**Kick-off: solar field weeding robot**

Beet and vegetable growers either pay hand crews or spray whole fields to control a few weeds. We will build them a self-driving, solar-powered weeding robot. It finds each weed by camera and puts a small dose of herbicide on it.

We expect to sell 12 a year. Parts and labour should stay under €25,000 each.

Work
- Treats a strip 1,800 mm wide (four rows at 450 mm), in crops up to 250 mm tall.
- Treats 4,000 weeds an hour at up to 0.4 m/s.
- Drives on soft soil and 10 % slopes.
- Each moving spray tool can carry a payload of 0.3 kg.
- Carries two products, 15 litres of each. The farmer takes either one out without tools.

Power
- 380 W of solar cells and a 24 V system. It should run through a sunny day without charging.

Size and transport
- The trailer takes 2,200 mm of width, 2,300 mm of length and 1,500 mm of height. Anything taller must fold by hand.
- 130 kg with empty tanks, so that it does not pack the soil.

Interfaces
- Row spacings differ between farms. Every wheel must shift sideways by at least 150 mm with ordinary spanners.
- Driven wheels come from our dealers' stock: four bolts on a 100 mm circle and a 60 mm centre hole.

Environment and safety
- Dust, rain and full sun at 30 °C.
- Anyone standing in front of the machine or behind it must be able to stop it.

How it is laid out, made and sourced is open. Please show me the choices you rejected as well as the ones you kept.

## Design

**What the field asks for**

Full tanks add 30 kg. I expect about 140 kg dry, so I size for 170 kg. On a 10 % slope, with soft soil resisting by another tenth of the weight, the pull is 170 × 9.81 × 0.2 = 334 N. At 4,000 weeds an hour, a single tool would have 0.9 s for each weed.

**Two small arms instead of one large one**

A carriage on a cross beam would have to carry its tool over up to 1.8 m in 0.9 s. A delta arm keeps its motors still and moves only light arms, rods and the spray head.

One delta over the whole strip must reach 900 mm sideways. Rod ends tilt 40°, so its rods would be 900 / sin 40° = 1,400 mm long. It would have to swing them, on upper arms lengthened to match, in half the time that two tools have.

Two deltas, 500 mm either side of the centre, have 1.8 s per weed each. Rods of 790 mm reach 790 × sin 40° = 508 mm, so the two fields just meet in the middle. The arms are turned half a turn against each other and staggered by 190 mm along the machine, so that their elbows interleave.

The upper arms are 455 mm long. About 1.1 kg hangs from each set of three: payload, head and rods. With the arms level, each shoulder holds 1.1 × 9.81 / 3 × 0.455 = 1.6 N m, plus 0.7 N m for the arm itself. The gearmotor gives 0.2 × 36 × 0.85 = 6 N m, and 15 N m at peak. Two 6004 bearings in a milled block keep the rods' pull off the gearmotor.

**Two wheels push, two follow**

Four driven and steered wheels need eight gearmotors. Two driven front wheels, steered by their difference in speed, need two. At 2.4 kg each, the six saved are worth 14 kg. The rear runs on free casters.

Each driven wheel needs 334 / 2 × 0.23 = 38 N m. A 0.6 N m motor through 100:1 at 75 % gives 45 N m. At 190° a second the wheel, 230 mm in radius, could run 0.76 m/s, so 0.4 m/s is a setting.

The wheel's load hangs outside its bearings. With about 630 N on the tyre, the outer 6005 takes 630 × 56 / 33 = 1.1 kN, which is small for its size. The hub is C45 steel with the dealers' bolt circle. A spring-applied brake holds each driven wheel when power is off.

**Legs that slide on the roof**

Telescopic axles would lie across the crop. Instead each leg hangs from the roof on a 4 mm folded bracket, clamped to two slotted cross rails by four M8 bolts. Steel bars spread the clamping up to the folds.

I size for a caster blocked by a stone while both drives push with their rated 391 N. Their peak is twice that, so the controller must hold them to rated torque when the machine stalls. That gives 391 × 0.97 m, plus about 40 N m from the caster's own load, so about 420 N m. The rear rails are 155 mm apart, so one is pushed up and the other down with 2.7 kN. Short rungs welded between them stop them shearing past each other.

A front leg is 50 × 80 × 2.5 aluminium box. At its lowest bolt the rated thrust gives 196 N × 0.8 m = 157 N m, or 11 MPa, and the wheel's 110 mm offset adds 69 N m sideways, about 8 MPa. The section is set by stiffness and by the motor cables inside it.

**The roof is the power station**

Tilted panels would favour one heading, and this machine turns at every row end. Two flat 190 W modules, 2,140 mm wide together, cover a welded frame of 6063 box tube and slotted profile. Arms, tanks and electronics hang below in the shade. A 25.6 V, 24 Ah battery (0.6 kWh) bridges clouds.

**A camera that looks ahead**

From under the roof, about 1.1 m up, a camera needs a field of 79° to see 1,800 mm. From a mast, with the lens about 2.15 m up, 45° is enough. There it looks at the ground in front of the nose, before the arms arrive. The mast folds back between the modules and is pinned there.

The camera sits on an aluminium mount welded to the mast, which carries its 3 W away.

**Herbicide in two drawers**

Fixed tanks would need filling and rinsing on the machine. Each tank here is a drawer that plugs into a dry-break coupling. A spring plunger latches it, and a second pocket catches it 125 mm out, while its weight is still over the cradle. Both products run to two valves on each arm.

**Made twelve at a time**

An injection mould for a 2.2 m nose cannot be paid back over 12 machines a year. Under the cost aim the nose and arm covers are ASA, vacuum-formed over simple tools. This asks for draft and rounded creases. The tanks are rotationally moulded HDPE with an even 3 mm wall.

Frame members are sawn and drilled. Brackets, trays and the electronics box are laser-cut and folded from three gauges of 5052 sheet. Wheel hubs, housings and shafts are turned, and shoulder blocks and arm hubs are milled. Camera hood and spray heads are printed in PA12, which needs no tool. Gearmotors, wheels, rod ends, valves, pumps, modules and battery are bought.

**Wires, hoses and stopping**

Every lead that enters the electronics box unplugs at its wall, and each kind of circuit has its own plug. Wheel cables run inside the legs, and need slack above for the track change. Hoses follow one upper arm and one rod, then rise 200 mm over the platform so that the wrist can tilt.

With stop buttons only in the middle of nose and tail, the corners would be about a metre from them, beyond an arm's reach of some 0.7 m. So each corner has its own as well: two on the nose's slope, and two on shelves welded behind the rear rail. All six act on a two-channel safety relay. It cuts the pumps and valves at once, and power to the drives after a 0.6 s ramp.

**Putting it together**

The welded frame comes first, with the slot bolts fed in. Then come the electronics box and battery tray, the two arm units, and legs built on the bench. Cradles, nose and tanks follow, then modules and mast. The box lid closes last, from below, once every cable is plugged in. A leg, an arm unit or a tank comes off by itself.

**Check against the brief**

- Strip 1,800 mm: met, about 2,000 mm.
- Crop 250 mm: met under the arms, where the nozzles lift to about 300 mm even at 500 mm reach. Missed beside the driven wheels: the motor barrels pass 185 mm above the ground, so taller rows must stand further inboard. The motors must sit at least 250 − 185 = 65 mm higher, plus the depth the tyres sink, and drive the hubs through a gear or chain stage. That costs some weight and about 5 % of the torque.
- 4,000 weeds an hour: to be tested.
- 0.4 m/s: met. Slope and soft soil: met by torque, 45 × 0.95 = 43 against 38 N m with the raised motors; grip to be tested.
- Payload 0.3 kg: met standing still with level arms and the head centred, 2.3 of 6 N m. At the edge one arm carries nearly all: 1.1 × 9.81 × 0.455 + 0.7 = 5.6 N m, too close on an estimated mass. Head and rods must be weighed; fast moves at the edge to be tested.
- Two products, out without tools: met. 15 litres of each: met only as drawn. The inside is 344 × 312 × 145 mm = 15.6 litres, less about 0.2 for corners, ribs and latch pockets. Shrinkage can take the rest, so the mould's size has to be settled with the moulder. The pick-up tube leaves 0.4 litres.
- 380 W and 24 V: met. A full sunny day: to be tested.
- Width 2,200 mm: met only when cool. The nose fills it with nothing to spare, and its plastic grows by some millimetres in hot sun. It must be narrower by at least 2,200 × 0.0001 × 50 K = 11 mm, and cut out round the frame's front corners, which stand only 5 mm inside it. For the trailer the front track is set to 2,080 mm or less; at the widest track the tyres stand 2,316 mm wide. Length: met, 2,017 mm over the nose screws with the casters trailing. Folded height: met, about 1,350 mm.
- Mass 130 kg: missed, about 140.7 kg by estimate. Lighter solar modules must save 10 kg, so weigh 6 kg each instead of 11; their stiffness and price have to be worked out. The last 0.7 kg and what the raised motors and stronger brackets add must come off other parts, still to be chosen.
- Wheel shift 150 mm: met, 204 mm in front and 630 mm behind.
- Dealers' wheels: bolts met, four M10 on 100 mm. Centre hole missed: the hub's spigot is drawn at the full 60 mm, without play, and must be turned smaller.
- Stop at both ends: not shown yet. The worst place is behind the trailing casters, with the shoulder 545 mm behind the tail's middle button and 347 mm to its side: √(545² + 347²) = 646 mm, and the height between shoulder and button adds to it. That is too close to an arm's reach of some 700 mm. Reach is to be tested with short people; if it fails, the tail needs more buttons between middle and corners.
- Dust, rain and heat: to be tested. The arm covers are slotted and only keep rain off, so the drivers under them are potted.
- €25,000: not costed; parts and labour must be priced before release. Formed covers, folded sheet, sawn tube and bought drives serve it.

Known weak spots: with a caster blocked at rated thrust, I estimate 235 MPa at the end of a fold in the rear bracket, against a yield of 193 MPa. It may take a local set, so the bracket must be thicker or stiffened at that fold, its stress worked out anew, and then tested. One shoulder moving alone can bring a rod against a leg or tyre, so the controller must limit the workspace. With full tanks the casters lift at an estimated 0.33 g, or about 0.1 g less down a 10 % slope, so the drives ramp at 0.15 g.

The model that follows does not yet have the raised motors, narrower nose, lighter modules, stronger rear brackets or smaller hub spigots. I won't release it before all five are in and it weighs 130 kg or less.

design.py (build123d, millimetres) builds the pieces and their assembly, and ends with product, the parts list, where each made piece names the folder of its shop programs. Its other words: bodies: what moves as one, the first standing still; joins: how the copies of a body hold; joints: a tree, each at 0 in the pose drawn; stops: copies that meet at the end of a range; loops: pins that close a linkage; couples: gears, screws, belts and cables; rolls: how it runs on the floor; cables: drawn only; order: each copy with the way it comes from, and how far; show: about six seconds of the product at work; along: threaded on before the wire is fixed; carries: the load of its use; yearly: how many are made in a year; spec: the ratings, loads, sizes and flows of such a product; drives: what moves each axis; tools: tool points with their payload. Part 1 of 5:

FILE: design.py
"""Solar field weeder: two driven wheels, two casters, a camera mast and two delta arms that spot-spray.

x runs across the machine, y to the rear, z up. Left and right are as seen from the front.
Every screw and ball stud without a lock nut is set with medium thread-locker, every pipe thread and drive flange with sealant.
"""

from math import acos, asin, atan2, cos, degrees, hypot, radians, sin, sqrt, tan

from build123d import *


SIDES = (-1, 1)
UP, DOWN, AHEAD, BEHIND, LEFT, RIGHT = (0, 0, 1), (0, 0, -1), (0, -1, 0), (0, 1, 0), (-1, 0, 0), (1, 0, 0)
STANDING = (Align.CENTER, Align.CENTER, Align.MIN)
HANGING = (Align.CENTER, Align.CENTER, Align.MAX)
CLEAR = {3: 3.4, 4: 4.5, 5: 5.5, 6: 6.6, 8: 9, 10: 11}  # ISO 273 clearance holes
TAP_DRILL = {4: 3.3, 5: 4.2, 6: 5, 8: 6.8, 10: 8.5}
THIN, THICK, HEAVY = 2, 3, 4  # the gauges of aluminium sheet
BEND_R = {THIN: 2, THICK: 4, HEAVY: 5, 8: 12}
LEAD_IN, TIGHT = 0.5, 0.02  # chamfer at each seat, and a bearing ring's interference
SOFT_FIT, GLUE_PLAY = 0.03, 0.1  # the share by which rubber and foam are stretched or squeezed to hold, and the play of a glued sleeve
RIVET_NUT_HOLE, CLINCH_HOLE, CABLE_HOLE, STOP_HOLE, KEY_HOLE = 9, 5.4, 14, 22.5, 12.2
FRAME_HOLE = 7.5  # for M6, where a sheet spans several welded members
DOWEL_PLAY = 0.1  # in the piece that slips over a pair of dowels

# Roof frame
ROOF_Z, RAIL_W, RAIL_H, RAIL_WALL = 1205, 30, 60, 2
RAIL_Z = ROOF_Z - RAIL_H
FRAME_X, FRAME_FRONT, FRAME_REAR = 1090, 12, 1590
SPAN = 2 * (FRAME_X - RAIL_W)
FRONT_RAIL_Y = FRAME_FRONT + RAIL_W / 2
TRACK_Y = (92, 330, 1420, FRAME_REAR - RAIL_W / 2)  # slotted cross rails
SLOT_W, SLOT_LIP, SLOT_ROOM, SLOT_ROOM_H = 9, 3.5, 21.5, 5.6  # for DIN 603 M8 bolts: neck up to 8.58, head up to 20.65 x 4.88
SLOT_WINDOW, SLOT_WINDOW_X = 22, 1045
CARRIER_Z, CARRIER_X = 1170, 200  # underside, and half spacing about an arm's centre
CARRIER_L = TRACK_Y[2] - TRACK_Y[1] - RAIL_W
FRONT_RUNG_X, REAR_RUNG_X, RUNG_VENT = 640, (300, 500, 700), 4  # between the two track rails of each pair
FRONT_RUNG_L, REAR_RUNG_L = TRACK_Y[1] - TRACK_Y[0] - RAIL_W, TRACK_Y[3] - TRACK_Y[2] - RAIL_W
MODULE_W, MODULE_L, MODULE_H, MODULE_RIM, MODULE_GAP, MODULE_FRONT = 1030, 1500, 25, 16, 80, 50
CLAMP_Y, CLAMP_X, CLAMP_L, CLAMP_LEG, CLAMP_WALL = (340, 1360), 1079, 40, 28, 3
SPINE_W, SPINE_BRIM, SPINE_SCREW_X, BRIM_SCREW_X = 76, 58, 22, 51
BRIM_SLOT = 7  # the rear screws' slots take up the modules' hole spacing
YOKE_T, YOKE_L, YOKE_H, YOKE_RING, YOKE_EYE = 10, 80, 62, 46, 28  # eyes that steady it against a carrier frame's top link; straps to a floor go round the leg barrels and caster forks
STUB, STUB_WALL = 35, 3  # the tube on a track rail that carries a pair of them
ANTENNA_Y, ANTENNA_HOLE, TAIL_STOP_Y, BUFFER_Y = 1475, 12.5, 1532, 800
CORNER_STOP_X, STOP_SHELF, STOP_SHELF_Z = 800, 52, 1200  # stop buttons at the corners; the tail's stand on square shelves

# Nose
SHELL_X, SHELL_WALL, SHELL_EDGE, SHELL_REAR, SHELL_TRIM = 1100, 3, 10, 115, 44
SHELL_TOP, SHELL_BOTTOM, SHELL_DRAFT = ROOF_Z + SHELL_WALL, 960, 3
NOSE_Y, NOSE_TOP, NOSE_BOTTOM, SLOPE = -135, 1112, 1035, 35
NOSE_Z = (NOSE_TOP + NOSE_BOTTOM) / 2
CORNER_X, CORNER_ANGLE, CHIN_Z, CHIN_ANGLE = 830, 26.5, 1140, 38
CHIN_TRIM_X, CHIN_TRIM_L, CHIN_SWEEP = 1085, 290, 16  # each chin's rear edge sweeps back from the side's trim to the bottom
RECESS_X, RECESS_DEPTH = 146, 48
CORNER_DIMPLES = [(885, 1099, 23), (922, 1048, 23), (951, 1121, 18), (982, 1084, 18), (1000, 1142, 13),
                  (1026, 1115, 13), (1038, 1158, 9), (1058, 1138, 9), (1066, 1174, 6), (1079, 1158, 6)]  # x, z, radius
RECESS_DIMPLES = [(3, 28, 23), (57, 22, 16), (103, 14, 10)]  # x, height off the middle, radius
DIMPLE_BALL, DIMPLE_RIM = 1.35, 11  # the ball's radius over the dimple's, and the rounding of its rim
NOSE_SCREW_X, TOP_SCREW_X, SHELL_WASHER = (179, 639), (170, 500, 800), (6.4, 20, 1.5)
SHELL_HOLE, SHELL_SPACER = 14.5, 10  # spacers take the screws' pull, and the shell can grow 2.2 on the frame in 40 K
PANEL_UP, PANEL_L, PANEL_W, STOP_X = 108, 150, 64, -44
KEYS = [(2, -15), (22, 15), (22, -4), (42, -15), (52, 8)]
ROUTER_R = 8

# Tanks
TANK_X, TANK_W, TANK_FRONT, TANK_REAR, TANK_Z, TANK_H, TANK_WALL, TANK_EDGE, TANK_LIP = 396, 350, -68, 250, 990, 151, 3, 12, 4.5
WINDOW_W, WINDOW_BOTTOM, WINDOW_TOP, NOTCH_W, NOTCH_TOP = 366, 986, 1159, 56, 1191
NECK_D, NECK_UP, NECK_RISE, NECK_BORE, NECK_ROOT, CAP_SKIRT = 40, 110, 24, 25, 6, 17
NECK_PITCH, NECK_TURNS, NECK_THREAD_Z, NECK_THREAD_H, NECK_PLAY = 4, 2.5, 8, 1.5, 0.3  # the moulded thread
OUTLET_UP, OUTLET_D = 24, 10
RIB_Y, RIB_R, RIB_DEEP = (38, 144), 30, 2.5  # across floor and top
LATCH_X, LATCH_Y, LATCH_W, LATCH_IN, LATCH_DEEP = 150, 66, 16, 40, 12  # pockets in both edges of the tank's floor; at home the rear wall bears on the pin
CATCH_OUT, LATCH_RAMP = 125, 25  # the second pocket stops the drawn tank while its weight is still over the cradle
LATCH_THREAD, LATCH_PITCH, LATCH_THREAD_L, LATCH_PIN, LATCH_TRAVEL = 20, 1.5, 12, 10, 10
BOSS_D, BOSS_L, BOSS_HOLE = 33, 10.5, 26  # the pin draws back to 0.5 below the cradle's floor
GRIP_BAR, GRIP_BAR_TOP, GRIP_BAR_BOTTOM, GRIP_HAND, GRIP_BACK, GRIP_EDGE = 22, 1118, 1074, 176, 15, 4
BUFFER_D, BUFFER_L, BUFFER_X = 30, 30, 100
TANK_BUFFER_L, TANK_SQUEEZE = 36, 7  # free length; the latched tank squeezes both buffers, which hold it on the pin with about 90 N
NIPPLE_D, NIPPLE_L, NIPPLE_NOSE = 12, 46, 3  # its land lies 22 deep in the socket, whose valves are full open from 10
COUPLING_THREAD, COUPLING_FLANGE, COUPLING_MOUTH, COUPLING_BORE, COUPLING_END = 20, 40, -19, (-10, 20), 32  # from the cradle's back
FLOAT_HOLE, FLOAT_LIP, FLOAT_WASHER = 30, 2, (21, 37, 3)  # the socket follows the nipple in a sponge grommet; flange and washer overlap the hole
CRADLE_W, CRADLE_FRONT, TAB_W, TAB_BOLT, GUIDE_W, GUIDE_REAR, GUIDE_PLAY = 355, -55, 28, 18, 30, 70, 2.5
CRADLE_BACK = TANK_REAR + TANK_BUFFER_L - TANK_SQUEEZE
CRADLE_REAR = CRADLE_BACK - BEND_R[THIN]
TRAY_W, TRAY_Z, TRAY_FRONT = 190, 1005, 5
BATTERY, BATTERY_Y, BATTERY_SCREWS, BATTERY_POLES = (180, 230, 130), 215, (140, 180), [(20, 100), (50, 100)]
PUMP_Y, PUMP_Z, PUMP_SCREW_Z = 215, 1065, 34
SWITCH, SWITCH_Y, SWITCH_KNOB, SWITCH_SCREWS = (64, 50, 55), 40, 40, (52, 38)  # the main switch, under the middle of the nose
HAND_NOTCHES = [(0, 130, 10)] + [(s * (TANK_X + LATCH_X), 100, 20) for s in SIDES]  # x, width, front; under main switch and latches

# Legs
LEG_X, AXLE_Y, WHEEL_R, WHEEL_OUT = 870, 262, 230, 110
LEG_W, LEG_D, LEG_WALL, LEG_TOP = 50, 80, 2.5, 1135
LEG_BOLT_Z = (800, 950, 1100)
SLEEVE_D, SLEEVE_HOLE, SLEEVE_BEVEL = 15.8, 16, 1.5  # through a leg at each bolt; the weld fills the bevel and is dressed flush
CAP_T, CAP_SPIGOT, CAP_SOCKETS = 3, 12, {"Motor": 19, "Encoder": -19}
CASTER_X, CASTER_Y, CASTER_R, TRAIL = 490, 1559, 178, 140
POST, POST_LEAN, POST_L, POST_BOLTS = 35, 5, 651, (331, 616)
LONG_WING = 200
FRONT_BRACKET = dict(gauge=HEAVY, height=375, rear=301, foot=215, head=122, wings=(LONG_WING, 140), toes=(66, 56), rails=TRACK_Y[:2])
REAR_BRACKET = dict(gauge=HEAVY, height=355, rear=1546, foot=1486, head=1450, wings=(LONG_WING, 80), toes=(42, 42), rails=TRACK_Y[2:])
BRACKET_RIM, BRACKET_BOLT_IN = 22, 18
WING_LIP, WING_LIP_FROM, WING_HOLE = 13, 50, (24, 16)  # the front wing's edge and foot are folded forward; it hangs by the hole to be coated
TAB_BAR_T = 6  # steel bars clamp all tabs to their rails right up to the folds
FRONT_TRACK, REAR_TRACK = (-84, 120), (-140, 490)  # each leg's travel, outward; a front leg's inner stop is the cradle

# Wheel drive, measured outward along the axle from the middle of the leg
BARREL_D, BARREL_BORE, BARREL_IN, BARREL_FACE, BARREL_END_T, BARREL_THROAT = 90, 81, -118, 32, 16, 64
BARREL_WINDOW = (33, -20, 14)  # under the leg: half width, from, to
BARREL_MOUTH, BARREL_MOUTH_L = 85, 10  # the screws cross it, and the O-ring passes their holes with 1 to spare all round
BARREL_SEAT, BARREL_SEAT_L, BARREL_CONE_L, BARREL_STOCK = 82, 22, 4, 0.5  # a cone of 20 degrees leads the ring into its seat; stock is left for boring after welding
COVER_END, COVER_FLOOR, COVER_BORE, COVER_SPIGOT_L, COVER_SCREW_Z = -133, 8, 60, 21, -113
COVER_RECESS, COVER_RECESS_Z = 70, -106  # clears the motor's sockets and cables
COVER_TAPPED, COVER_DRILLED = 11.1, 12.3  # blind holes, measured from the barrel's outside: 1.7 of wall stays behind their points
COVER_GROOVE, COVER_GROOVE_W, COVER_GROOVE_Z, COVER_CORD = 79, 2.65, -102, 2
RELEASE_D, RELEASE_SEAL = 20, 30
RELEASE_SWITCH, RELEASE_SWITCH_Z = (5.5, 8, 13), 2  # height, width and length, on the brake's top
GEAR_FACE, GEAR_PILOT, GEAR_PCD, GEAR_DOWEL, GEAR_DOWEL_L = 40, 40, 77, 6, 24
HOUSING_OUT, HOUSING_SCREW_SEAT, HOUSING_COUNTERBORE = 104, 98, 10.5
HUB_BEARING, HUB_BEARING_Z = (25, 47, 12), (48, 81)  # 6005
HUB_END, HUB_COLLAR, HUB_FLANGE_D, HUB_FLANGE_Z, HUB_FLANGE_T = 44, 32, 125, 106, 13
HUB_SPIGOT, HUB_SPIGOT_L, HUB_HOLLOW = 60, 8, 20.5
HUB_SPLINE, HUB_SPLINED = (6, 16, 20, 4), 30  # ISO 14: teeth, bore, outside, width; 90 N m gives 40 MPa on the flanks
SPLINE_PLAY = 0.06  # ISO 14 sliding fit: the shaft's teeth are d10 and its outside a11
HUB_GROOVE, CLIP_GROOVE_W, CLIP_GROOVE_DEEP = (23.9, 1.3), 1.85, 1.25  # DIN 471, DIN 472
WHEEL_PCD, HUB_PASSAGE = 100, 12
LANE_X, LANE_Y = 25, 26  # where the two cables lie beside the gear case

# Caster, measured up from the top of the fork
CROWN_Z, FORK_T, FORK_W, FORK_FRONT, FORK_REAR, FORK_EYE = 400, 8, 96, -32, 42, 17
BEARING = (20, 42, 12)  # 6004
SPACER_D, SPACER_L = 26, 16
SWIVEL_SLEEVE = (37, 41.8)  # bore and outside; it carries the press from the lower outer ring to the upper one
HEAD_D, HEAD_BOTTOM, HEAD_TOP, HEAD_RECESS, HEAD_FLATS, HEAD_FLATS_L = 50, 3, 77, 36, 46, 16
HEAD_STUD, HEAD_PITCH, HEAD_STUD_L, HEAD_RELIEF = 16, 1.5, 20, (13.8, 3.15)  # tightened from outside to 65 N m, its face stays shut under 160 N m
SOLE_T, SOLE_BOSS, SOLE_BOSS_L = 5, 26, 15  # the foot that is welded into the leg; the head, with its bearings in, is screwed into it afterwards
STEM_SEAT = 2 * (SPACER_L + BEARING[2])
STEM_HEAD, STEM_THREAD, STEM_END = 5, 16, -32
STEM_KEY, STEM_KEY_DEEP, STEM_KEY_DRILLED = 8, 8, 11  # a hex key holds the stem while its nut is tightened

# Delta arms
DELTA_X, DELTA_Y, SHOULDER_R, SHOULDER_Z = 500, (930, 740), 140, 1072
DELTA_TURN = (30, 90)  # the arm that carries the hoses
UPPER_ARM, FOREARM, ROD_SPACING, WRIST_R = 455, 790, 100, 50
PLATFORM_AT = ((-508, 476, 266), (520, 330, 252))
SHOULDER_RANGE = (-6, 90)  # below level; a buffer ends it both ways, and the controller keeps the rod ends within 40 degrees
BUMPER_AT, BUMPER_D, BUMPER_L, BUMPER_PIN, BUMPER_PIN_L = (21, 22), 20, 14, 8, 30  # the arm meets it going up, the hub's ear going down
BASE_R, BASE_T, BASE_EAR_Y, BASE_EAR_R, BASE_HOLE = 255, 4, 180, 16, 26
BASE_Z = CARRIER_Z - BASE_T
TUB_R, TUB_H, TUB_WALL, TUB_EDGE, TUB_ROOT, TUB_DRAFT = 240, 158, 2, 36, 1.2, 3
TUB_SLOT, TUB_SLOT_FROM, TUB_SCREW_R = 44, 108, 248
BLOCK_R, BLOCK_NEAR, BLOCK_FAR, BLOCK_SEAL, BLOCK_SEAT = 33, 20, 73, 35, 29
BLOCK_H = BASE_Z - SHOULDER_Z
BLOCK_PCD, BLOCK_SCREW_X, BLOCK_DOWEL_X, BLOCK_WINDOW, BLOCK_WINDOW_Y = 52, 24, 10, (44, 36), 54
BLOCK_MID, BLOCK_SCREW_SEAT, BLOCK_COUNTERBORE = (BLOCK_NEAR + BLOCK_FAR) / 2, BLOCK_SEAT, 8
SHAFT_COLLAR, SHAFT_END, SHAFT_BORE, SHAFT_BORED, SHAFT_HOLLOW, SHAFT_GROOVE = 25, 69, 12, 26, 13.5, (19, 1.3)  # DIN 471
COLLET_D, COLLET_L, COLLET_SLIT, COLLET_KEY = 16, 13, 1.5, 4  # the shaft's slit end, which a collar clamps on the gearmotor's keyed shaft: 25 N m by friction
COLLAR_D, COLLAR_SCREW, KEY_WAY_D = 34, (4, 12), 5.5  # a hex key reaches its screw through the block while the arm stands level
CLIP_Z = BLOCK_SEAT + 2 * BEARING[2]
ARM_W, ARM_H, ARM_WALL, ARM_FROM, ARM_PAST = 35, 20, 1.5, 26, 10
ARM_HUB_R, ARM_HUB_W, ARM_EAR, ARM_EAR_H, ARM_SLIT, ARM_CLAMP_X, TONGUE_L, TONGUE_H = 17, 31.6, 28, 22, 1.5, -21, 40, 16.6
BAR_D, BAR_L = 10, 76
ROD_D, ROD_BORE, EYE_L, INSERT_COLLAR, INSERT_L, INSERT_STUD, INSERT_RELIEF = 10, 8, 30, 3, 22, 14, (4.4, 2)
PLATFORM_T, PLATFORM_EDGE, VALVE_X, POD_D, POD_H, POD_WALL, POD_SCREW_X, POD_CABLE_X = 3, 44, 13, 66, 66, 2, 25, 20
DRIVER_R = 62
ARM_TIES, ROD_TIES = (120, 255, 390), (170, 320, 470)  # where the hoses are tied on
HOSE_LOOP, LEAD_LOOP = 200, 185  # how high hoses and valve cable rise over the platform, for slack at the wrist

# Mast, measured from its hinge
HINGE_Z, MAST_LEAN, MAST, MAST_WALL, MAST_TAIL, MAST_L = 1252, 4, 30, 2, 32, 918
MAST_SLOT_W, MAST_SLOT_TOP = 10, 14  # in the tail's back: it passes round the cable as the mast folds
FOOT_W, FOOT_FRONT, FOOT_H, FOOT_SCREW_X, FOOT_EAR_R, FOOT_CABLE_Y = 260, -41, 42, 70, 16, -3
TRUNNION_L = FOOT_W / 2 - THICK - 1 - MAST / 2
BRACE_W, BRACE_H, BRACE_TOP, BRACE_LEG, BRACE_CROTCH = 180, 184, 26, 21, 106
LUG_T, LUG_W, LUG_H, LUG_R, LUG_Z, LUG_HOLE = 5, 30, 15, 8, 210, 6.2
STAY_D, STAY_WALL, STAY_L, STAY_END, STAY_FLAT = 14, 1.5, 355, 9, 32
STAY_GRIP_D, STAY_GRIP = 17, (125, 305)  # slit to pass the flat ends, and glued on
STOW_Y, STOW_DROP, STOW_GRIP = TRACK_Y[1] + (RAIL_W + YOKE_L) / 2, 9, 60  # a pin through the front eyes holds the folded mast
HOOD_Z, HOOD_WALL, HOOD_TILT, HOOD_MOUTH, SOCKET, PEG_D, PEG_Z = 860, 3, 17, (0, -60, 30), 42, 8, 30
HOOD_PROFILE = [(37, 0), (45, 35), (45, 70), (36, 115), (20, 145), (0, 154)]  # radius, height
HOOD_LUGS, HOOD_BOSSES, HOOD_SEAT = [(26, 16), (21, 108)], [(-30, 30), (-8, 122)], 6
HOOD_PLAY, PAD_D, PAD_T, PAD_SQUEEZE, PAD_Z = 0.5, 10, 3, 0.6, (11, 47)
CAMERA, CAMERA_L, CAMERA_Z, PANE_D, PANE_T, PANE_Z = 29, 42, 50, 69, 2, 6
MOUNT_W, MOUNT_T, MOUNT_FOOT, MOUNT_ROOM, CAMERA_SCREW_Z, CAMERA_THREAD_L = 20, 8, 20, 3.5, (14, 36), 5  # the camera's mount, and the room that the hood leaves round it

# Electronics box
BOX_Y, BOX_W, BOX_D, BOX_H, BOX_RIM, BOX_SCREW = 820, 420, 340, 120, 20, (175, 120)
LID_SCREW_OUT, LID_PITCH_X, LID_PITCH_Y = 12, 110, 120  # from the box's walls and along them; one screw stands in each corner
LID_SCREWS = ([(k * LID_PITCH_X, s * (BOX_D / 2 + LID_SCREW_OUT)) for s in SIDES for k in (-1, 0, 1)]
              + [(a * (BOX_W / 2 + LID_SCREW_OUT), b * LID_PITCH_Y / 2) for a in SIDES for b in SIDES]
              + [(a * (BOX_W / 2 + LID_SCREW_OUT / sqrt(2)), b * (BOX_D / 2 + LID_SCREW_OUT / sqrt(2))) for a in SIDES for b in SIDES])
GASKET_T, LID_GAP, LID_SPACER_D, BOX_WASHER_T = 3, 2, 7, 2  # spacers stop the lid when the foam is squeezed by a third
BOARD, BOARD_AT, BOARD_HOLES, STANDOFF_L = (140, 100, 1.6), (-92, 112), (130, 90), 8
BOARD_SOCKETS = {"supply": (-54, -42), "stop relay": (-26, -42), "keys": (12, -42), "CAN": (48, -42), "computer": (62, -30), "receiver": (62, 27),
                 "left pump": (-55, 42), "right pump": (-40, 42), "left valves": (-19, 42), "right valves": (14, 42), "contactors": (45, 42)}
# Size, places, and terminals from left to right
UNITS = {"Vision computer": ((110, 100, 48), [(130, 52)], ("supply", "board", "camera", "receiver", "aerial")),
         "Solar charger": ((100, 113, 40), [(-130, -3)], ("battery", "array")),
         "Contactor": ((48, 45, 55), [(-8, -85), (-8, -32)], ("in", "coil", "out")),
         "Fuse block": ((128, 40, 32), [(-125, -85), (112, -85)], ("minus", "plus", 1, 2, 3, 4, 5, "minus out")),
         "Servo driver": ((56, 44, 24), [(74, -32), (162, -32)], ("supply", "CAN in", "CAN out", "encoder", "motor")),
         "Safety relay": ((88, 60, 28), [(0, 28)], ("left release", "nose stop", "tail stop", "precharge in", "precharge out", "contactor 1", "contactor 2", "board", "coils", "right release")),
         "Precharge resistor": ((50, 22, 20), [(-18, -135)], ("in", "out")),
         "RTK receiver": ((70, 36, 22), [(100, 135)], ("antenna", "supply", "computer", "aerial"))}
ARM_FUSES = ((56, 30, 22), [(150, 160)], ("feed", 1, 2, 3))  # under each arm's base: radius, and angle from the first shoulder
UNIT_EAR = 8  # from a unit's case to its fixing holes
# Sealed panel sockets with angled plugs, in three sizes
CONNECTORS = {"Signal": dict(hole=16.3, thread=16, flats=19, mate=12, body=20, turn=25, arm=29),
              "Power": dict(hole=22.5, thread=22, flats=25, mate=18, body=26, turn=32, arm=38),
              "Coax": dict(hole=13, thread=12.7, flats=17, mate=11.1, body=15, turn=25, arm=29)}  # TNC, IEC 61169-17: 1/2-28 in the wall, 7/16-28 coupling
# Each kind of circuit has a connector of its own, so no plug enters another kind's socket: its size, and the angle from the main key to the coding key.
CODINGS = {"Plus": ("Power", 60), "Array": ("Power", 120), "Motor": ("Power", 180), "Feed": ("Power", 240), "Minus": ("Power", 300),
           "Encoder": ("Signal", 45), "Stop": ("Signal", 90), "Pump": ("Signal", 135), "Camera": ("Signal", 180), "Keys": ("Signal", 225),
           "Valve": ("Signal", 270), "CAN": ("Signal", 315), "Antenna": ("Coax", None)}
MAIN_KEY_W, CODING_KEY_W, CODING_KEY_H, CODING_PLAY, COAX_BARREL_L = 2.4, 1.4, 1.2, 0.1, 9
PORT_Z, PORT_PITCH, PORT_FACE, PORT_TAIL, AERIAL_X, VENT_AT = -85, 32, 4, 15, 180, (170, 0)
FRONT_PORTS = {"left motor": "Motor", "left encoder": "Encoder", "battery plus": "Plus", "nose stop": "Stop", "left pump": "Pump", "array": "Array",
               "camera": "Camera", "right pump": "Pump", "keys": "Keys", "battery minus": "Minus", "right encoder": "Encoder", "right motor": "Motor"}
REAR_PORTS = {"left arm": "Feed", "left valves": "Valve", "left CAN": "CAN", "tail stop": "Stop", "antenna": "Antenna", "right CAN": "CAN", "right valves": "Valve", "right arm": "Feed"}


def sind(angle):
    return sin(radians(angle))


def cosd(angle):
    return cos(radians(angle))


def tand(angle):
    return tan(radians(angle))


def ring_of(diameter, count, start=0):
    return [(diameter / 2 * cosd(start + 360 * k / count), diameter / 2 * sind(start + 360 * k / count)) for k in range(count)]


def corners(width, depth):
    return [(a * width / 2, b * depth / 2) for a in SIDES for b in SIDES]


def sizes_of(kind):
    return CONNECTORS[CODINGS[kind][0]]


# Features that many pieces share. They work on the part that is being built.

def outline(points, plane=Plane.XY):
    """A closed sketch through (x, y) or (x, y, corner radius)."""
    area = sum(a[0] * b[1] - a[1] * b[0] for a, b in zip(points, points[1:] + points[:1]))
    with BuildSketch(plane) as sketch:
        Polygon(*[p[:2] for p in (points if area > 0 else points[::-1])], align=None)
        for x, y, radius in (p for p in points if len(p) == 3):
            fillet(sketch.vertices().sort_by_distance((x, y, 0))[0], radius)
    return sketch.sketch


def spin(points, mode=Mode.ADD):
    """Revolves a section of (radius, z) about z."""
    revolve(outline(points, Plane.XZ), Axis.Z, mode=mode)


def rod(diameter, z0, z1, mode=Mode.ADD, at=((0, 0),), plane=Plane.XY):
    with Locations(*[plane.location * Pos(x, y, z0) for x, y in at]):
        Cylinder(diameter / 2, z1 - z0, align=STANDING, mode=mode)


def hexagon(across_flats, z0, z1, mode=Mode.ADD):
    extrude(outline(ring_of(across_flats / cosd(30), 6), Plane.XY.offset(z0)), z1 - z0, mode=mode)


def box_tube(plane, width, height, wall, length):
    with BuildSketch(plane) as section:
        RectangleRounded(width, height, wall)
        Rectangle(width - 2 * wall, height - 2 * wall, mode=Mode.SUBTRACT)
    extrude(section.sketch, length)


def hole(at, along, d, depth, **more):
    return dict(at=tuple(at), along=tuple(along), d=d, depth=depth, **more)


def tapped(at, along, size, length, depth):
    return hole(at, along, TAP_DRILL[size], depth, tap=size, tap_depth=length)


def rivet_nut_hole(at, along):
    return hole(at, along, RIVET_NUT_HOLE, 8, countersink=RIVET_NUT_HOLE + 1)


def drill(holes):
    """Drilled holes with their points; threads stand at the major diameter."""
    for h in holes:
        r, point = h["d"] / 2, 0.3 * h["d"]
        mouth = h.get("tap", h.get("ream", h["d"])) / 2
        sink = h.get("countersink", 2 * mouth) / 2 - mouth
        section = [(0, -1), (mouth + sink, -1)] + ([(mouth + sink, 0), (mouth, sink)] if sink else [])
        section += [(mouth, h["tap_depth"]), (r, h["tap_depth"]), (r, h["depth"])] if "tap" in h else [(mouth, h["depth"])]
        frame = Plane(h["at"], z_dir=h["along"])
        side = Plane(h["at"], x_dir=frame.x_dir, z_dir=-frame.y_dir)
        revolve(outline(section + [(0, h["depth"] + point)], side), Axis(h["at"], h["along"]), mode=Mode.SUBTRACT)


def wall(plane, points, thickness, mode=Mode.ADD):
    """A flat of a sheet-metal piece, from its plane upward."""
    extrude(outline(points, plane), thickness, mode=mode)


def pierce(plane, points, diameter, thickness):
    """Round holes in a flat, where the given points of the piece fall on it."""
    spots = [plane.to_local_coords(Vector(p)) for p in points]
    rod(diameter, 0, thickness, Mode.SUBTRACT, [(p.X, p.Y) for p in spots], plane)


def pierce_square(plane, points, thickness):
    """Holes for the square necks of DIN 603 M8 bolts."""
    spots = [plane.to_local_coords(Vector(p)) for p in points]
    with Locations(*[plane.location * Pos(p.X, p.Y) for p in spots]):
        Box(SLOT_W, SLOT_W, thickness, align=STANDING, mode=Mode.SUBTRACT)


def fold(plane, start, end, angle, thickness):
    """Adds the bend that leaves a flat to the left of start-end, upward if the angle is positive.
    Gives the next flat's plane: x along the bend from its start, y away from it."""
    a, b = plane.from_local_coords(start), plane.from_local_coords(end)
    edge = Plane(a, x_dir=b - a, z_dir=plane.z_dir)
    pivot = thickness + BEND_R[thickness] if angle > 0 else -BEND_R[thickness]
    length = (b - a).length
    section = outline([(0, 0), (length, 0), (length, thickness), (0, thickness)], Plane(a, x_dir=edge.x_dir, z_dir=-edge.y_dir))
    revolve(section, Axis(a + edge.z_dir * pivot, edge.x_dir * (1 if angle > 0 else -1)), abs(angle))
    return Plane(edge.location * Pos(0, 0, pivot) * Rot(angle, 0, 0) * Pos(0, 0, -pivot))


def flange(plane, start, end, angle, thickness, width, corner=0):
    """A bend with a plain rectangular flat on it."""
    flat, length = fold(plane, start, end, angle, thickness), hypot(end[0] - start[0], end[1] - start[1])
    radius = (corner,) if corner else ()
    wall(flat, [(0, 0), (length, 0), (length, width, *radius), (0, width, *radius)], thickness)
    return flat


def sleeve_section(bore, outside, length, edge=0.3):
    a, b = bore / 2, outside / 2
    return [(a, edge), (a + edge, 0), (b - edge, 0), (b, edge), (b, length - edge), (b - edge, length), (a + edge, length), (a, length - edge)]


# Roof frame: TIG-welded in a jig, then powder-coated

SIDE_RAIL_L, SIDE_RAIL_Y = FRAME_REAR - FRAME_FRONT, (FRAME_FRONT + FRAME_REAR) / 2
FRONT_RAIL_NUTS = [s * x for s in SIDES for x in (FOOT_SCREW_X, *TOP_SCREW_X)]
FRONT_RAIL_HOLES = [rivet_nut_hole((x, 0, RAIL_W / 2), DOWN) for x in FRONT_RAIL_NUTS] + [hole((0, FOOT_CABLE_Y, RAIL_W / 2), DOWN, CABLE_HOLE, RAIL_W + 2)]
TRACK_RAIL_HOLES = [rivet_nut_hole((s * SPINE_SCREW_X, 0, RAIL_H), DOWN) for s in SIDES] + [hole((SLOT_WINDOW_X, 0, 0), UP, SLOT_WINDOW, 15)]
RUNG_HOLES = [hole((0, 0, -RAIL_H / 2), UP, RUNG_VENT, RAIL_WALL + 2)]
BEARER_L = 2 * (DELTA_X - CARRIER_X) - RAIL_W
BEARER_HOLES = [rivet_nut_hole((s * BOX_SCREW[0], 0, -RAIL_W / 2), UP) for s in SIDES]
YOKE_Y = (STOW_Y, TRACK_Y[2] - (RAIL_W + YOKE_L) / 2)
YOKE_HOLES = [hole((0, HINGE_Z - STOW_DROP - ROOF_Z, YOKE_T), DOWN, CLEAR[6], YOKE_T + 2)]


def side_rail_holes(side):
    return [rivet_nut_hole((side * (CLAMP_X - FRAME_X + RAIL_W / 2), y - SIDE_RAIL_Y, RAIL_H / 2), DOWN) for y in CLAMP_Y]


def make_right_side_rail():
    with BuildPart() as rail:
        box_tube(Plane.ZX.offset(-SIDE_RAIL_L / 2), RAIL_H, RAIL_W, RAIL_WALL, SIDE_RAIL_L)
        drill(side_rail_holes(1))
    return rail.part


def mirrored(piece):
    with BuildPart() as other:
        mirror(piece, about=Plane.YZ)
    return other.part


def make_left_side_rail():
    return mirrored(make_right_side_rail())


def make_front_rail():
    with BuildPart() as rail:
        box_tube(Plane.YZ.offset(-SPAN / 2), RAIL_W, RAIL_W, RAIL_WALL, SPAN)
        drill(FRONT_RAIL_HOLES)
    return rail.part


def both_halves(half):
    return half + [(-p[0], *p[1:]) for p in half[::-1]]


def track_section(plane=Plane.XY):
    """Hollow profile with one slot for carriage bolts in its underside."""
    room, ceiling, inner = SLOT_ROOM / 2, SLOT_LIP + SLOT_ROOM_H, RAIL_W / 2 - RAIL_WALL
    skin = [(room, ceiling), (room, SLOT_LIP), (SLOT_W / 2, SLOT_LIP), (SLOT_W / 2, 0), (RAIL_W / 2, 0, RAIL_WALL), (RAIL_W / 2, RAIL_H, RAIL_WALL)]
    void = [(inner, ceiling + RAIL_WALL), (inner, RAIL_H - RAIL_WALL)]
    with BuildSketch(plane) as section:
        add(outline(both_halves(skin)))
        add(outline(both_halves(void)), mode=Mode.SUBTRACT)
    return section.sketch


def make_track_rail():
    with BuildPart() as rail:
        extrude(track_section(Plane.YZ.offset(-SPAN / 2)), SPAN)
        drill(TRACK_RAIL_HOLES)  # the bolts are fed in through the window at one end
    return rail.part


def rung(length):
    """Keeps two track rails from shearing past each other under a leg's bracket. Its welds are dressed flush above and below."""
    with BuildPart() as beam:
        box_tube(Plane.ZX.offset(-length / 2), RAIL_H, RAIL_W, RAIL_WALL, length)
        drill(RUNG_HOLES)
    return beam.part


def make_front_rung():
    return rung(FRONT_RUNG_L)


def make_rear_rung():
    return rung(REAR_RUNG_L)


def carrier_holes(k):
    return [rivet_nut_hole((0, DELTA_Y[k] + s * BASE_EAR_Y - TRACK_Y[1] - RAIL_W / 2, -RAIL_W / 2), UP) for s in SIDES]


def carrier(k):
    with BuildPart() as beam:
        box_tube(Plane.ZX, RAIL_W, RAIL_W, RAIL_WALL, CARRIER_L)
        drill(carrier_holes(k))
    return beam.part


def make_left_carrier():
    return carrier(0)


def make_right_carrier():
    return carrier(1)


def make_box_bearer():
    with BuildPart() as beam:
        box_tube(Plane.YZ.offset(-BEARER_L / 2), RAIL_W, RAIL_W, RAIL_WALL, BEARER_L)
        drill(BEARER_HOLES)
    return beam.part


def make_spine():
    """Hat section: its brims hold the modules' inner edges, and the mast folds over its trough."""
    setback = THIN + BEND_R[THIN]
    half, length = SPINE_W / 2 - setback, FRAME_REAR - MODULE_FRONT
    with BuildPart() as spine:
        wall(Plane.XY, [(-half, 0), (half, 0), (half, length), (-half, length)], THIN)
        for start, end in (((-half, 0), (-half, length)), ((half, length), (half, 0))):
            side = flange(Plane.XY, start, end, 90, THIN, MODULE_H + THIN - 2 * setback)
            top = MODULE_H + THIN - 2 * setback
            flange(side, (0, top), (length, top), -90, THIN, SPINE_BRIM - SPINE_W / 2 - BEND_R[THIN])
        pierce(Plane.XY, [(s * SPINE_SCREW_X, y - MODULE_FRONT) for s in SIDES for y in TRACK_Y], FRAME_HOLE, THIN)
        pierce(Plane.XY.offset(MODULE_H), [(s * BRIM_SCREW_X, CLAMP_Y[0] - MODULE_FRONT) for s in SIDES], CLEAR[4], THIN)
        with BuildSketch(Plane.XY.offset(MODULE_H)) as slots:
            with Locations(*[(s * BRIM_SCREW_X, CLAMP_Y[1] - MODULE_FRONT) for s in SIDES]):
                SlotOverall(BRIM_SLOT, CLEAR[4], rotation=90)
        extrude(slots.sketch, THIN, mode=Mode.SUBTRACT)
        for y, diameter in ((BUFFER_Y, CLEAR[8]), (ANTENNA_Y, ANTENNA_HOLE), (TAIL_STOP_Y, STOP_HOLE)):
            pierce(Plane.XY, [(0, y - MODULE_FRONT)], diameter, THIN)
        with Locations(*[(s * (STUB + YOKE_T) / 2, y - MODULE_FRONT) for s in SIDES for y in YOKE_Y]):
            Box(YOKE_T + 2, YOKE_L + 4, THIN, align=STANDING, mode=Mode.SUBTRACT)  # the lashing eyes stand up through it
    return spine.part


def make_eye_bearer():
    with BuildPart() as stub:
        box_tube(Plane.ZX.offset(-YOKE_L / 2), STUB, STUB, STUB_WALL, YOKE_L)
    return stub.part


def make_lashing_eye():
    """A pair of them, welded to a track rail and to both sides of its bearer, stands astride the folded mast. y = 0 is the frame's top."""
    end, waist = YOKE_L / 2, YOKE_EYE / 2 + 4
    with BuildPart() as eye:
        wall(Plane.XY, [(-end, 5 - RAIL_H), (end, -STUB - 5, 5), (end, 6, 5), (waist, 28, 10), (waist, YOKE_H), (-waist, YOKE_H), (-waist, 28, 10), (-end, 6, 5)], YOKE_T)
        rod(YOKE_RING, 0, YOKE_T, at=[(0, YOKE_H)])
        rod(YOKE_EYE, 0, YOKE_T, Mode.SUBTRACT, [(0, YOKE_H)])
        drill(YOKE_HOLES)
    return eye.part


def make_stop_shelf():
    """Carries a stop button at a rear corner. y = 0 is the rear face of the track rail that it is welded to."""
    with BuildPart() as shelf:
        wall(Plane.XY, both_halves([(STOP_SHELF / 2, 0), (STOP_SHELF / 2, STOP_SHELF, 10)]), HEAVY)
        pierce(Plane.XY, [(0, STOP_SHELF / 2)], STOP_HOLE, HEAVY)
    return shelf.part


# Nose and tanks

BROW = Plane((0, NOSE_Y, NOSE_TOP), x_dir=RIGHT, z_dir=(0, -sind(SLOPE), cosd(SLOPE)))  # the upper slope; its y runs uphill
JAW = Plane((0, NOSE_Y, NOSE_BOTTOM), z_dir=(0, -sind(SLOPE), -cosd(SLOPE)))
PULL = Vector(0, -cosd(SHELL_DRAFT), sind(SHELL_DRAFT))  # the shell leaves its tool uphill, so that its level top has draft
FACE = Plane((0, NOSE_Y, NOSE_Z), z_dir=AHEAD)
PANEL = Plane(BROW.location * Pos(0, PANEL_UP))
NECK = Plane(BROW.location * Pos(0, NECK_UP))
SHELL_HOLES = ([hole((s * x, NOSE_Y, NOSE_Z), BEHIND, SHELL_HOLE, 6) for s in SIDES for x in NOSE_SCREW_X]
               + [hole((s * x, FRONT_RAIL_Y, SHELL_TOP), DOWN, SHELL_HOLE, 6) for s in SIDES for x in TOP_SCREW_X]
               + [hole(PANEL.from_local_coords(p), -PANEL.z_dir, KEY_HOLE, 6) for p in KEYS]
               + [hole(PANEL.from_local_coords((STOP_X, 0)), -PANEL.z_dir, STOP_HOLE, 6)]
               + [hole(BROW.from_local_coords((s * CORNER_STOP_X, PANEL_UP)), -BROW.z_dir, STOP_HOLE, 6) for s in SIDES])
FOOT_NOTCH_W, FOOT_NOTCH_Y, SHELL_TRIM_Z = FOOT_W + 4, -6, RAIL_Z - 25
CHIN_TRIMS = [Plane((s * CHIN_TRIM_X, SHELL_TRIM, SHELL_TRIM_Z), x_dir=(-s * cosd(CHIN_ANGLE), 0, -sind(CHIN_ANGLE)), z_dir=(sind(CHIN_ANGLE), 0, -s * cosd(CHIN_ANGLE)))
              for s in SIDES]  # x runs down the chin, y to the rear


def dimple(radius, inset):
    """What a dimple takes out of the face z = 0: a ball's cap with a rounded rim."""
    ball, sunk = DIMPLE_BALL * radius, DIMPLE_RIM - 0.05
    height = sqrt(ball ** 2 - radius ** 2)
    rim = Vector(sqrt((ball + DIMPLE_RIM) ** 2 - (height + sunk) ** 2), -sunk)
    meet = rim + (Vector(0, height) - rim).normalized() * (DIMPLE_RIM - inset)
    with BuildPart() as cap:
        with BuildSketch(Plane.XZ):
            with BuildLine():
                bowl = TangentArc((0, height - ball - inset), meet, tangent=(1, 0))
                lip = TangentArc(meet, rim + (0, DIMPLE_RIM - inset), tangent=bowl % 1)
                Polyline(lip @ 1, (rim.X + 3, 3), (0, 3), bowl @ 0)
            make_face()
        revolve()
    return cap.part


def nose_form(inset, rear):
    """The nose as a solid, so far inside its skin; one wall in, it is the forming tool."""
    facets = [FACE, BROW, JAW, Plane((0, 0, SHELL_BOTTOM), z_dir=(0, -tand(2 * SHELL_DRAFT), -1))]
    facets += [Plane((s * SHELL_X, SHELL_TRIM, 0), z_dir=(s, -tand(SHELL_DRAFT), 0)) for s in SIDES]
    cheeks = [Plane((s * CORNER_X, NOSE_Y, 0), z_dir=(s * sind(CORNER_ANGLE), -cosd(CORNER_ANGLE), 0)) for s in SIDES]
    chins = [Plane((s * SHELL_X, 0, CHIN_Z), z_dir=(s * sind(CHIN_ANGLE), -tand(2 * SHELL_DRAFT), -cosd(CHIN_ANGLE))) for s in SIDES]
    recess_angle = degrees(atan2(RECESS_DEPTH, RECESS_X))
    root = NOSE_Y + RECESS_DEPTH + SHELL_EDGE / cosd(recess_angle)
    dimples = [(Vector(s * x, NOSE_Y + (x - CORNER_X) * tand(CORNER_ANGLE), z), cheek.z_dir, r)
               for s, cheek in zip(SIDES, cheeks) for x, z, r in CORNER_DIMPLES]
    dimples += [(Vector(s * x, NOSE_Y + RECESS_DEPTH * (1 - x / RECESS_X), NOSE_Z + v * z), Vector(-s * sind(recess_angle), -cosd(recess_angle)), r)
                for x, z, r in RECESS_DIMPLES for s in SIDES for v in SIDES]
    caps = [(Plane(spot, x_dir=UP, z_dir=normal).location * dimple(r, inset)).split(Plane.YZ, Keep.TOP if spot.X > 0 else Keep.BOTTOM) for spot, normal, r in dimples]
    with BuildPart() as form:
        with Locations((0, 0, SHELL_TOP - SHELL_EDGE)):
            Box(3 * SHELL_X, 400, 400, align=HANGING)
        for facet in facets + cheeks + chins:
            split(bisect_by=facet.offset(-SHELL_EDGE), keep=Keep.BOTTOM)
        wall(Plane.XY, [(0, root), (-2 * RECESS_X, root - 2 * RECESS_DEPTH), (2 * RECESS_X, root - 2 * RECESS_DEPTH)], SHELL_TOP, Mode.SUBTRACT)
        offset(amount=SHELL_EDGE - inset, kind=Kind.ARC)  # rounds every crease
        split(bisect_by=Plane((0, rear, SHELL_BOTTOM), z_dir=PULL))
        add(caps, mode=Mode.SUBTRACT)
    return form.part


OPENINGS = [(NOTCH_W, WINDOW_TOP - 3 * ROUTER_R, NOTCH_TOP, 2 * ROUTER_R), (WINDOW_W, WINDOW_BOTTOM, WINDOW_TOP, ROUTER_R + 1)]  # for neck and tank


def opening(side, width, bottom, top, corner, inset=0):
    plane = Plane((side * TANK_X, TANK_FRONT, (bottom + top) / 2), x_dir=RIGHT, z_dir=AHEAD)
    return outline(both_halves([(width / 2 - inset, s * ((top - bottom) / 2 - inset), max(corner - inset, ROUTER_R + 1)) for s in SIDES]), plane)


def hand_notch(x, width, front):
    return [(x - width / 2, front), (x + width / 2, front), (x + width / 2, 2 * SHELL_REAR), (x - width / 2, 2 * SHELL_REAR)]


def make_nose_shell():
    with BuildPart() as shell:
        add(nose_form(0, SHELL_REAR))
        add(nose_form(SHELL_WALL, SHELL_REAR + 1), mode=Mode.SUBTRACT)
        for s in SIDES:
            for sizes in OPENINGS:
                extrude(opening(s, *sizes), 80, both=True, mode=Mode.SUBTRACT)
        with Locations((0, SHELL_TRIM, SHELL_TRIM_Z)):
            Box(3 * SHELL_X, 100, 100, align=(Align.CENTER, Align.MIN, Align.MIN), mode=Mode.SUBTRACT)  # clears the modules
        with Locations((0, FOOT_NOTCH_Y, RAIL_Z)):
            Box(FOOT_NOTCH_W, 100, 100, align=(Align.CENTER, Align.MIN, Align.MIN), mode=Mode.SUBTRACT)
        for trim in CHIN_TRIMS:
            rise = CHIN_TRIM_L * tand(CHIN_SWEEP)
            wall(trim.offset(-20), [(-20, 0), (0, 0), (CHIN_TRIM_L, rise), (-20, rise)], 40, Mode.SUBTRACT)
        for notch in HAND_NOTCHES:
            wall(Plane.XY.offset(WINDOW_BOTTOM), hand_notch(*notch), -100, Mode.SUBTRACT)
        drill(SHELL_HOLES)
    return shell.part


TANK_HOLES = [hole(NECK.offset(NECK_RISE).origin, -NECK.z_dir, NECK_BORE, 6), hole((0, TANK_REAR, TANK_Z + OUTLET_UP), AHEAD, OUTLET_D, 6)]


def latch_pocket(front, rear, ramp, inset):
    """What a pocket takes out of the right edge of the tank's floor. A ramp ahead of it pushes the pin down as the tank goes in."""
    edge = 3
    top, under = TANK_Z + LATCH_DEEP - edge, TANK_Z - 6
    with BuildPart() as pocket:
        wall(Plane.YZ.offset(TANK_W / 2 - LATCH_IN + edge),
             [(front + edge - ramp * (top - under) / tand(LATCH_RAMP), under), (rear - edge, under), (rear - edge, top), (front + edge, top)], LATCH_IN + 10)
        offset(amount=edge + inset, kind=Kind.ARC)
    return pocket.part


def neck_thread(root, crest, start):
    """A right-hand ridge on a wall of radius `root`."""
    buried = root + (root - crest) / 3
    section = outline([(r, start + z) for r, z in ((buried, -1.4), (crest, -0.5), (crest, 0.5), (buried, 1.4))], Plane.XZ)
    with BuildPart() as ridge:
        with BuildLine() as path:
            Helix(NECK_PITCH, NECK_PITCH * NECK_TURNS, root, center=(0, 0, start))
        sweep(section, path.line, is_frenet=True)
    return ridge.part


def tank_form(inset):
    home, catch, half = LATCH_Y + LATCH_PIN / 2, LATCH_Y + CATCH_OUT, LATCH_W / 2
    pockets = [latch_pocket(*sizes, inset) for sizes in ((home - LATCH_W, home, False), (catch - half, catch + half, True), (TANK_REAR - TANK_EDGE, TANK_REAR + TANK_EDGE, True))]
    pockets += [pocket.mirror(Plane.YZ) for pocket in pockets]
    thread = NECK.location * neck_thread(NECK_D / 2, NECK_D / 2 + NECK_THREAD_H, NECK_THREAD_Z)
    with BuildPart() as form:
        with Locations((0, (TANK_FRONT + TANK_REAR) / 2, TANK_Z + inset)):
            Box(TANK_W - 2 * inset, TANK_REAR - TANK_FRONT - 2 * inset, TANK_H - 2 * inset, align=STANDING)
        fillet(form.edges(), TANK_EDGE - inset)
        rod(NECK_D - 2 * inset, -2 * NECK_D, NECK_RISE - inset, plane=NECK)
        fillet(form.edges().filter_by(GeomType.ELLIPSE), NECK_ROOT + inset)
        fillet(form.faces().sort_by(Axis(NECK.origin, NECK.z_dir))[-1].edges(), TANK_LIP - inset)
        add(pockets, mode=Mode.SUBTRACT)
        fillet(form.edges(Select.NEW), TANK_LIP - inset)
        ribs = [(y, TANK_Z + TANK_H / 2 + s * (TANK_H / 2 + RIB_R - RIB_DEEP)) for y in RIB_Y for s in SIDES]
        rod(2 * (RIB_R + inset), -TANK_W, TANK_W, Mode.SUBTRACT, ribs, Plane.YZ)
        if not inset:
            add(thread)
    return form.part


def make_tank():
    """Holds 15 litres."""
    with BuildPart() as tank:
        add(tank_form(0))
        add(tank_form(TANK_WALL), mode=Mode.SUBTRACT)
        drill(TANK_HOLES)
    return tank.part


def grip_form(inset):
    hand, back = GRIP_HAND / 2 + inset, TANK_FRONT - GRIP_BACK + inset
    with BuildPart() as scoop:
        wall(Plane.XZ.offset(-back), both_halves([(hand + 30, SHELL_BOTTOM), (hand, GRIP_BAR_BOTTOM + inset, 14 + inset)]), -NOSE_Y)
        fillet(scoop.edges().group_by(Axis.Y)[-1], GRIP_EDGE + inset)
    with BuildPart() as form:
        with Locations((0, TANK_FRONT - inset, TANK_Z + 5 + inset)):
            Box(TANK_W - 2 * inset, 100, WINDOW_TOP - TANK_Z - 12 - 2 * inset, align=(Align.CENTER, Align.MAX, Align.MIN))
        for facet in (FACE, BROW, JAW):
            split(bisect_by=facet.offset(-inset), keep=Keep.BOTTOM)
        fillet(form.edges(), GRIP_EDGE - inset)
        wall(Plane.XZ, both_halves([(hand, GRIP_BAR_TOP - inset, 24 + inset), (hand + 16, SHELL_TOP)]), -NOSE_Y, Mode.SUBTRACT)
        add(scoop.part, mode=Mode.SUBTRACT)
        wall(Plane.XY, both_halves([(hand - 18, NOSE_Y + GRIP_BAR - inset, 12 + inset), (hand - 18, back, 8 + inset)]), SHELL_TOP, Mode.SUBTRACT)
    return form.part


def make_tank_grip():
    """The drawer's front: a back, two cheeks and a bar that the hand goes round."""
    with BuildPart() as grip:
        add(grip_form(0))
        add(grip_form(TANK_WALL), mode=Mode.SUBTRACT)
    return grip.part


CRADLE_BOLT_X, TRAY_BOLT_X = CRADLE_W / 2 + TAB_BOLT, TRAY_W / 2 + TAB_BOLT


def hanger_side(side, half, front, rear, height, nose=()):
    """One side of a tray that hangs under the two front track rails by an outward tab. Gives its plane and a map from the tray's y and z onto it."""
    setback = THIN + BEND_R[THIN]
    ends = [(side * half, front), (side * half, rear)]
    plane = fold(Plane.XY, *ends[::-side], 90, THIN)

    def flat(y, z):
        return (y - front if side < 0 else rear - y, z - setback)

    first, last, top = TRACK_Y[0] - RAIL_W / 2, TRACK_Y[1] + RAIL_W / 2, height - setback
    edge = [(front, setback), *nose, (first, top - 12), (first, top), (last, top), (last, top - 12), (rear, top - 60), (rear, setback)]
    wall(plane, [flat(*p) for p in edge], THIN)
    tab = flange(plane, *[flat(first, top), flat(last, top)][::-side], -90, THIN, TAB_W, 4)
    pierce_square(tab, [(side * (half + BEND_R[THIN] + TAB_BOLT), y, 0) for y in TRACK_Y[:2]], THIN)
    return plane, flat

def make_right_cradle():
    """The tank slides on it under two lips that keep it from tipping, and its two front tabs carry the shell."""
    setback, floor = THIN + BEND_R[THIN], TANK_Z - THIN
    half, mid, tip = CRADLE_W / 2 - BEND_R[THIN], NOSE_Z - floor, NOSE_Y + SHELL_WALL + THIN + BEND_R[THIN]
    lip, back_half = THIN + TANK_H + GUIDE_PLAY - BEND_R[THIN], BUFFER_X + BUFFER_D
    with BuildPart() as cradle:
        wall(Plane.XY, [(-half, CRADLE_FRONT), (half, CRADLE_FRONT), (half, CRADLE_REAR), (-half, CRADLE_REAR)], THIN)
        wall(Plane.XY, [(x, y + 45, 20) for x, y in both_halves([(120, -75), (120, 75)])], THIN, Mode.SUBTRACT)
        pierce(Plane.XY, [(LATCH_X, LATCH_Y)], BOSS_HOLE, THIN)
        nose = [(CRADLE_FRONT, 18), (tip + 12, mid - 24), (tip, mid - 24), (tip, mid + 24), (tip + 12, mid + 24),
                (CRADLE_FRONT, lip - 14), (CRADLE_FRONT, lip), (GUIDE_REAR, lip), (GUIDE_REAR, lip - 14)]
        for s, screw_x in zip(SIDES, NOSE_SCREW_X):
            side, flat = hanger_side(s, half, CRADLE_FRONT, CRADLE_REAR, RAIL_Z - floor, nose)
            reach = abs(screw_x - TANK_X) - CRADLE_W / 2 - setback + 14
            tab = flange(side, *[flat(tip, mid - 24), flat(tip, mid + 24)][::-s], -90, THIN, reach, 6)
            pierce(tab, [(screw_x - TANK_X, 0, mid)], 8.7, THIN)  # M6 clinch nut
            flange(side, *[flat(CRADLE_FRONT, lip), flat(GUIDE_REAR, lip)][::-s], 90, THIN, GUIDE_W, 8)
        back = flange(Plane.XY, (-back_half, CRADLE_REAR), (back_half, CRADLE_REAR), 90, THIN, 2 * OUTLET_UP, 8)
        pierce(back, [(0, 0, THIN + OUTLET_UP)], FLOAT_HOLE, THIN)
        pierce(back, [(s * BUFFER_X, 0, THIN + OUTLET_UP) for s in SIDES], CLEAR[8], THIN)
    return cradle.part


def make_left_cradle():
    return mirrored(make_right_cradle())


def make_latch_boss():
    r, thread, c = BOSS_D / 2, LATCH_THREAD / 2, LEAD_IN
    with BuildPart() as boss:
        spin([(thread, -BOSS_L), (r - c, -BOSS_L), (r, c - BOSS_L), (r, 0), (BOSS_HOLE / 2 - 0.1, 0), (BOSS_HOLE / 2 - 0.1, THIN - 0.2), (thread, THIN - 0.2)])
    return boss.part


TRAY_REAR = TRACK_Y[1] + RAIL_W / 2


def make_battery_tray():
    half = TRAY_W / 2 - BEND_R[THIN]
    with BuildPart() as tray:
        wall(Plane.XY, [(-half, TRAY_FRONT), (half, TRAY_FRONT), (half, TRAY_REAR), (-half, TRAY_REAR)], THIN)
        for s in SIDES:
            side, _ = hanger_side(s, half, TRAY_FRONT, TRAY_REAR, RAIL_Z - TRAY_Z, [(TRAY_FRONT, 22), (TRACK_Y[0] - RAIL_W / 2 - 5, 22)])
            pierce(side, [(0, PUMP_Y, PUMP_Z - TRAY_Z + v * PUMP_SCREW_Z) for v in SIDES], CLINCH_HOLE, THIN)
        pierce(Plane.XY, [(0, SWITCH_Y)], SWITCH_KNOB + 2, THIN)
        pierce(Plane.XY, [(x, SWITCH_Y + y) for x, y in corners(*SWITCH_SCREWS)], CLEAR[4], THIN)
        pierce(Plane.XY, [(x, BATTERY_Y + y) for x, y in corners(*BATTERY_SCREWS)], CLEAR[6], THIN)
    return tray.part


def make_control_plate():
    with BuildPart() as plate:
        with BuildSketch():
            SlotOverall(PANEL_L, PANEL_W)
        extrude(amount=THIN)
        pierce(Plane.XY, KEYS, KEY_HOLE, THIN)
        pierce(Plane.XY, [(STOP_X, 0)], STOP_HOLE, THIN)
    return plate.part


# Legs

def bracket_bolts(gauge, wings, rails, **_):
    """Where a bracket's four slot bolts stand: inward from its web, and y."""
    return [(-BEND_R[gauge] - x, y) for wing, y in zip(wings, rails) for x in (BRACKET_BOLT_IN, wing - BRACKET_BOLT_IN)]


def leg_bracket(bolts, vee, gauge, height, rear, foot, head, wings, toes, rails, lipped=False):
    """A web outside the leg, two tapered wings that reach inward, and a tab on each under its rail. z = 0 is the rails' underside."""
    r, rim = BEND_R[gauge], BRACKET_RIM
    lean = degrees(atan2(foot - head, height))
    top_front, top_rear = (2 * r + gauge) * sind(lean) - r - gauge, -r - gauge
    front_edge, rear_edge = [(foot, -height), (head - top_front * tand(lean), top_front)], [(rear, top_rear), (rear, -height)]
    with BuildPart() as bracket:
        wall(Plane.YZ, front_edge + rear_edge, gauge)
        wall(Plane.YZ, vee, gauge, Mode.SUBTRACT)
        pierce(Plane.YZ, [(0, y, z - RAIL_Z) for y, z in bolts], CLEAR[8], gauge)
        for way, edge, wing, toe, rail in zip((1, -1), (front_edge, rear_edge), wings, toes, rails):
            lips = lipped and way > 0
            if lips:
                edge = [(foot - (r + gauge) * sind(lean), (r + gauge) * cosd(lean) - height), edge[1]]
            plane = fold(Plane.YZ, *edge, -90, gauge)
            length = hypot(edge[1][0] - edge[0][0], edge[1][1] - edge[0][1])

            def down(distance, *rest):
                return (length - distance if way > 0 else distance, *rest)

            wall(plane, [down(0, 0), down(0, wing), down(rim, wing), down(length, toe, 5), down(length, 0)], gauge)
            if lips:
                slant = Vector(down(rim, wing)) - Vector(down(length, toe))
                ends = [tuple(Vector(down(length, toe)) + slant.normalized() * along)[:2] for along in (gauge + 1, slant.length - WING_LIP_FROM)]
                flange(plane, *ends, 90, gauge, WING_LIP, 4)
                flange(plane, down(length, gauge), down(length, toe - gauge - 1), 90, gauge, WING_LIP, 4)
                rod(CLEAR[8], 0, gauge, Mode.SUBTRACT, [down(length - WING_HOLE[0], WING_HOLE[1])], plane)
            if wing > 6 * rim:
                wall(plane, [down(2 * rim, 2.5 * rim, 6), down(2 * rim, wing - 2 * rim, 6), down(0.72 * length, 2.2 * rim, 5)], gauge, Mode.SUBTRACT)
            tab = fold(plane, *[down(0, wing), down(0, 0)][::way], 90 - lean if way > 0 else 90, gauge)
            reach = tab.to_local_coords(Vector(0, rail, 0)).Y + RAIL_W / 2
            wall(tab, [(0, 0), (wing, 0), (wing, reach, 4), (0, reach, 4)], gauge)
            pierce_square(tab, [(x, y, 0) for x, y in bracket_bolts(gauge, [wing], [rail])], gauge)
    return bracket.part


POST_Z = CROWN_Z + HEAD_TOP + SOLE_T
FRONT_LEG_BOLTS = [(AXLE_Y, z) for z in LEG_BOLT_Z]
REAR_LEG_BOLTS = [(CASTER_Y - d * sind(POST_LEAN), POST_Z + d * cosd(POST_LEAN)) for d in POST_BOLTS]


def make_right_front_bracket():
    return leg_bracket(FRONT_LEG_BOLTS, [(158, -30, 6), (232, -30, 6), (226, -310, 4)], **FRONT_BRACKET, lipped=True)


def make_left_front_bracket():
    return mirrored(make_right_front_bracket())


def make_right_rear_bracket():
    return leg_bracket(REAR_LEG_BOLTS, [(1467, -30, 4), (1489, -30, 4), (1491, -250, 3)], **REAR_BRACKET)


def make_left_rear_bracket():
    return mirrored(make_right_rear_bracket())


def tab_bar(length):
    with BuildPart() as bar:
        wall(Plane.XY, both_halves([(length / 2, s * RAIL_W / 2, 4) for s in SIDES]), TAB_BAR_T)
        pierce(Plane.XY, [(s * (length / 2 - BRACKET_BOLT_IN), 0) for s in SIDES], CLEAR[8], TAB_BAR_T)
    return bar.part


def make_long_clamp_bar():
    return tab_bar(FRONT_BRACKET["wings"][0])


def make_short_clamp_bar():
    return tab_bar(FRONT_BRACKET["wings"][1])


def make_rear_clamp_bar():
    return tab_bar(REAR_BRACKET["wings"][1])


LEG_FOOT = 20  # the sawn end, above the axle
FRONT_LEG_HOLES = [hole((LEG_W / 2, 0, z - WHEEL_R), LEFT, SLEEVE_HOLE, LEG_W + 2) for z in LEG_BOLT_Z]
REAR_LEG_HOLES = [hole((POST / 2, 0, z), LEFT, SLEEVE_HOLE, POST + 2) for z in POST_BOLTS]


def make_front_leg():
    with BuildPart() as leg:
        box_tube(Plane.XY.offset(LEG_FOOT), LEG_W, LEG_D, LEG_WALL, LEG_TOP - WHEEL_R - LEG_FOOT)
        rod(BARREL_D, -LEG_W, LEG_W, Mode.SUBTRACT, plane=Plane.YZ)  # saddle for the barrel
        drill(FRONT_LEG_HOLES)
    return leg.part


def make_rear_leg():
    with BuildPart() as leg:
        box_tube(Plane.XY.offset(-POST), POST, POST, LEG_WALL, POST_L + POST)
        split(bisect_by=Plane.XY.rotated((-POST_LEAN, 0, 0)))
        drill(REAR_LEG_HOLES)
    return leg.part


def make_leg_cap():
    """Bedded in sealant: the leg is open to the motor's room, and the motor's two cables hang from sockets in this cap."""
    width, depth = LEG_W - 2 * LEG_WALL - 1, LEG_D - 2 * LEG_WALL - 1
    with BuildPart() as cap:
        Box(LEG_W - 1, LEG_D - 1, CAP_T, align=STANDING)
        fillet(cap.edges().filter_by(Axis.Z), LEG_WALL)
        box_tube(Plane.XY, width, depth, THIN, -CAP_SPIGOT)
        for kind, y in CAP_SOCKETS.items():
            pierce(Plane.XY, [(0, y)], sizes_of(kind)["hole"] + 0.3, CAP_T)
    return cap.part
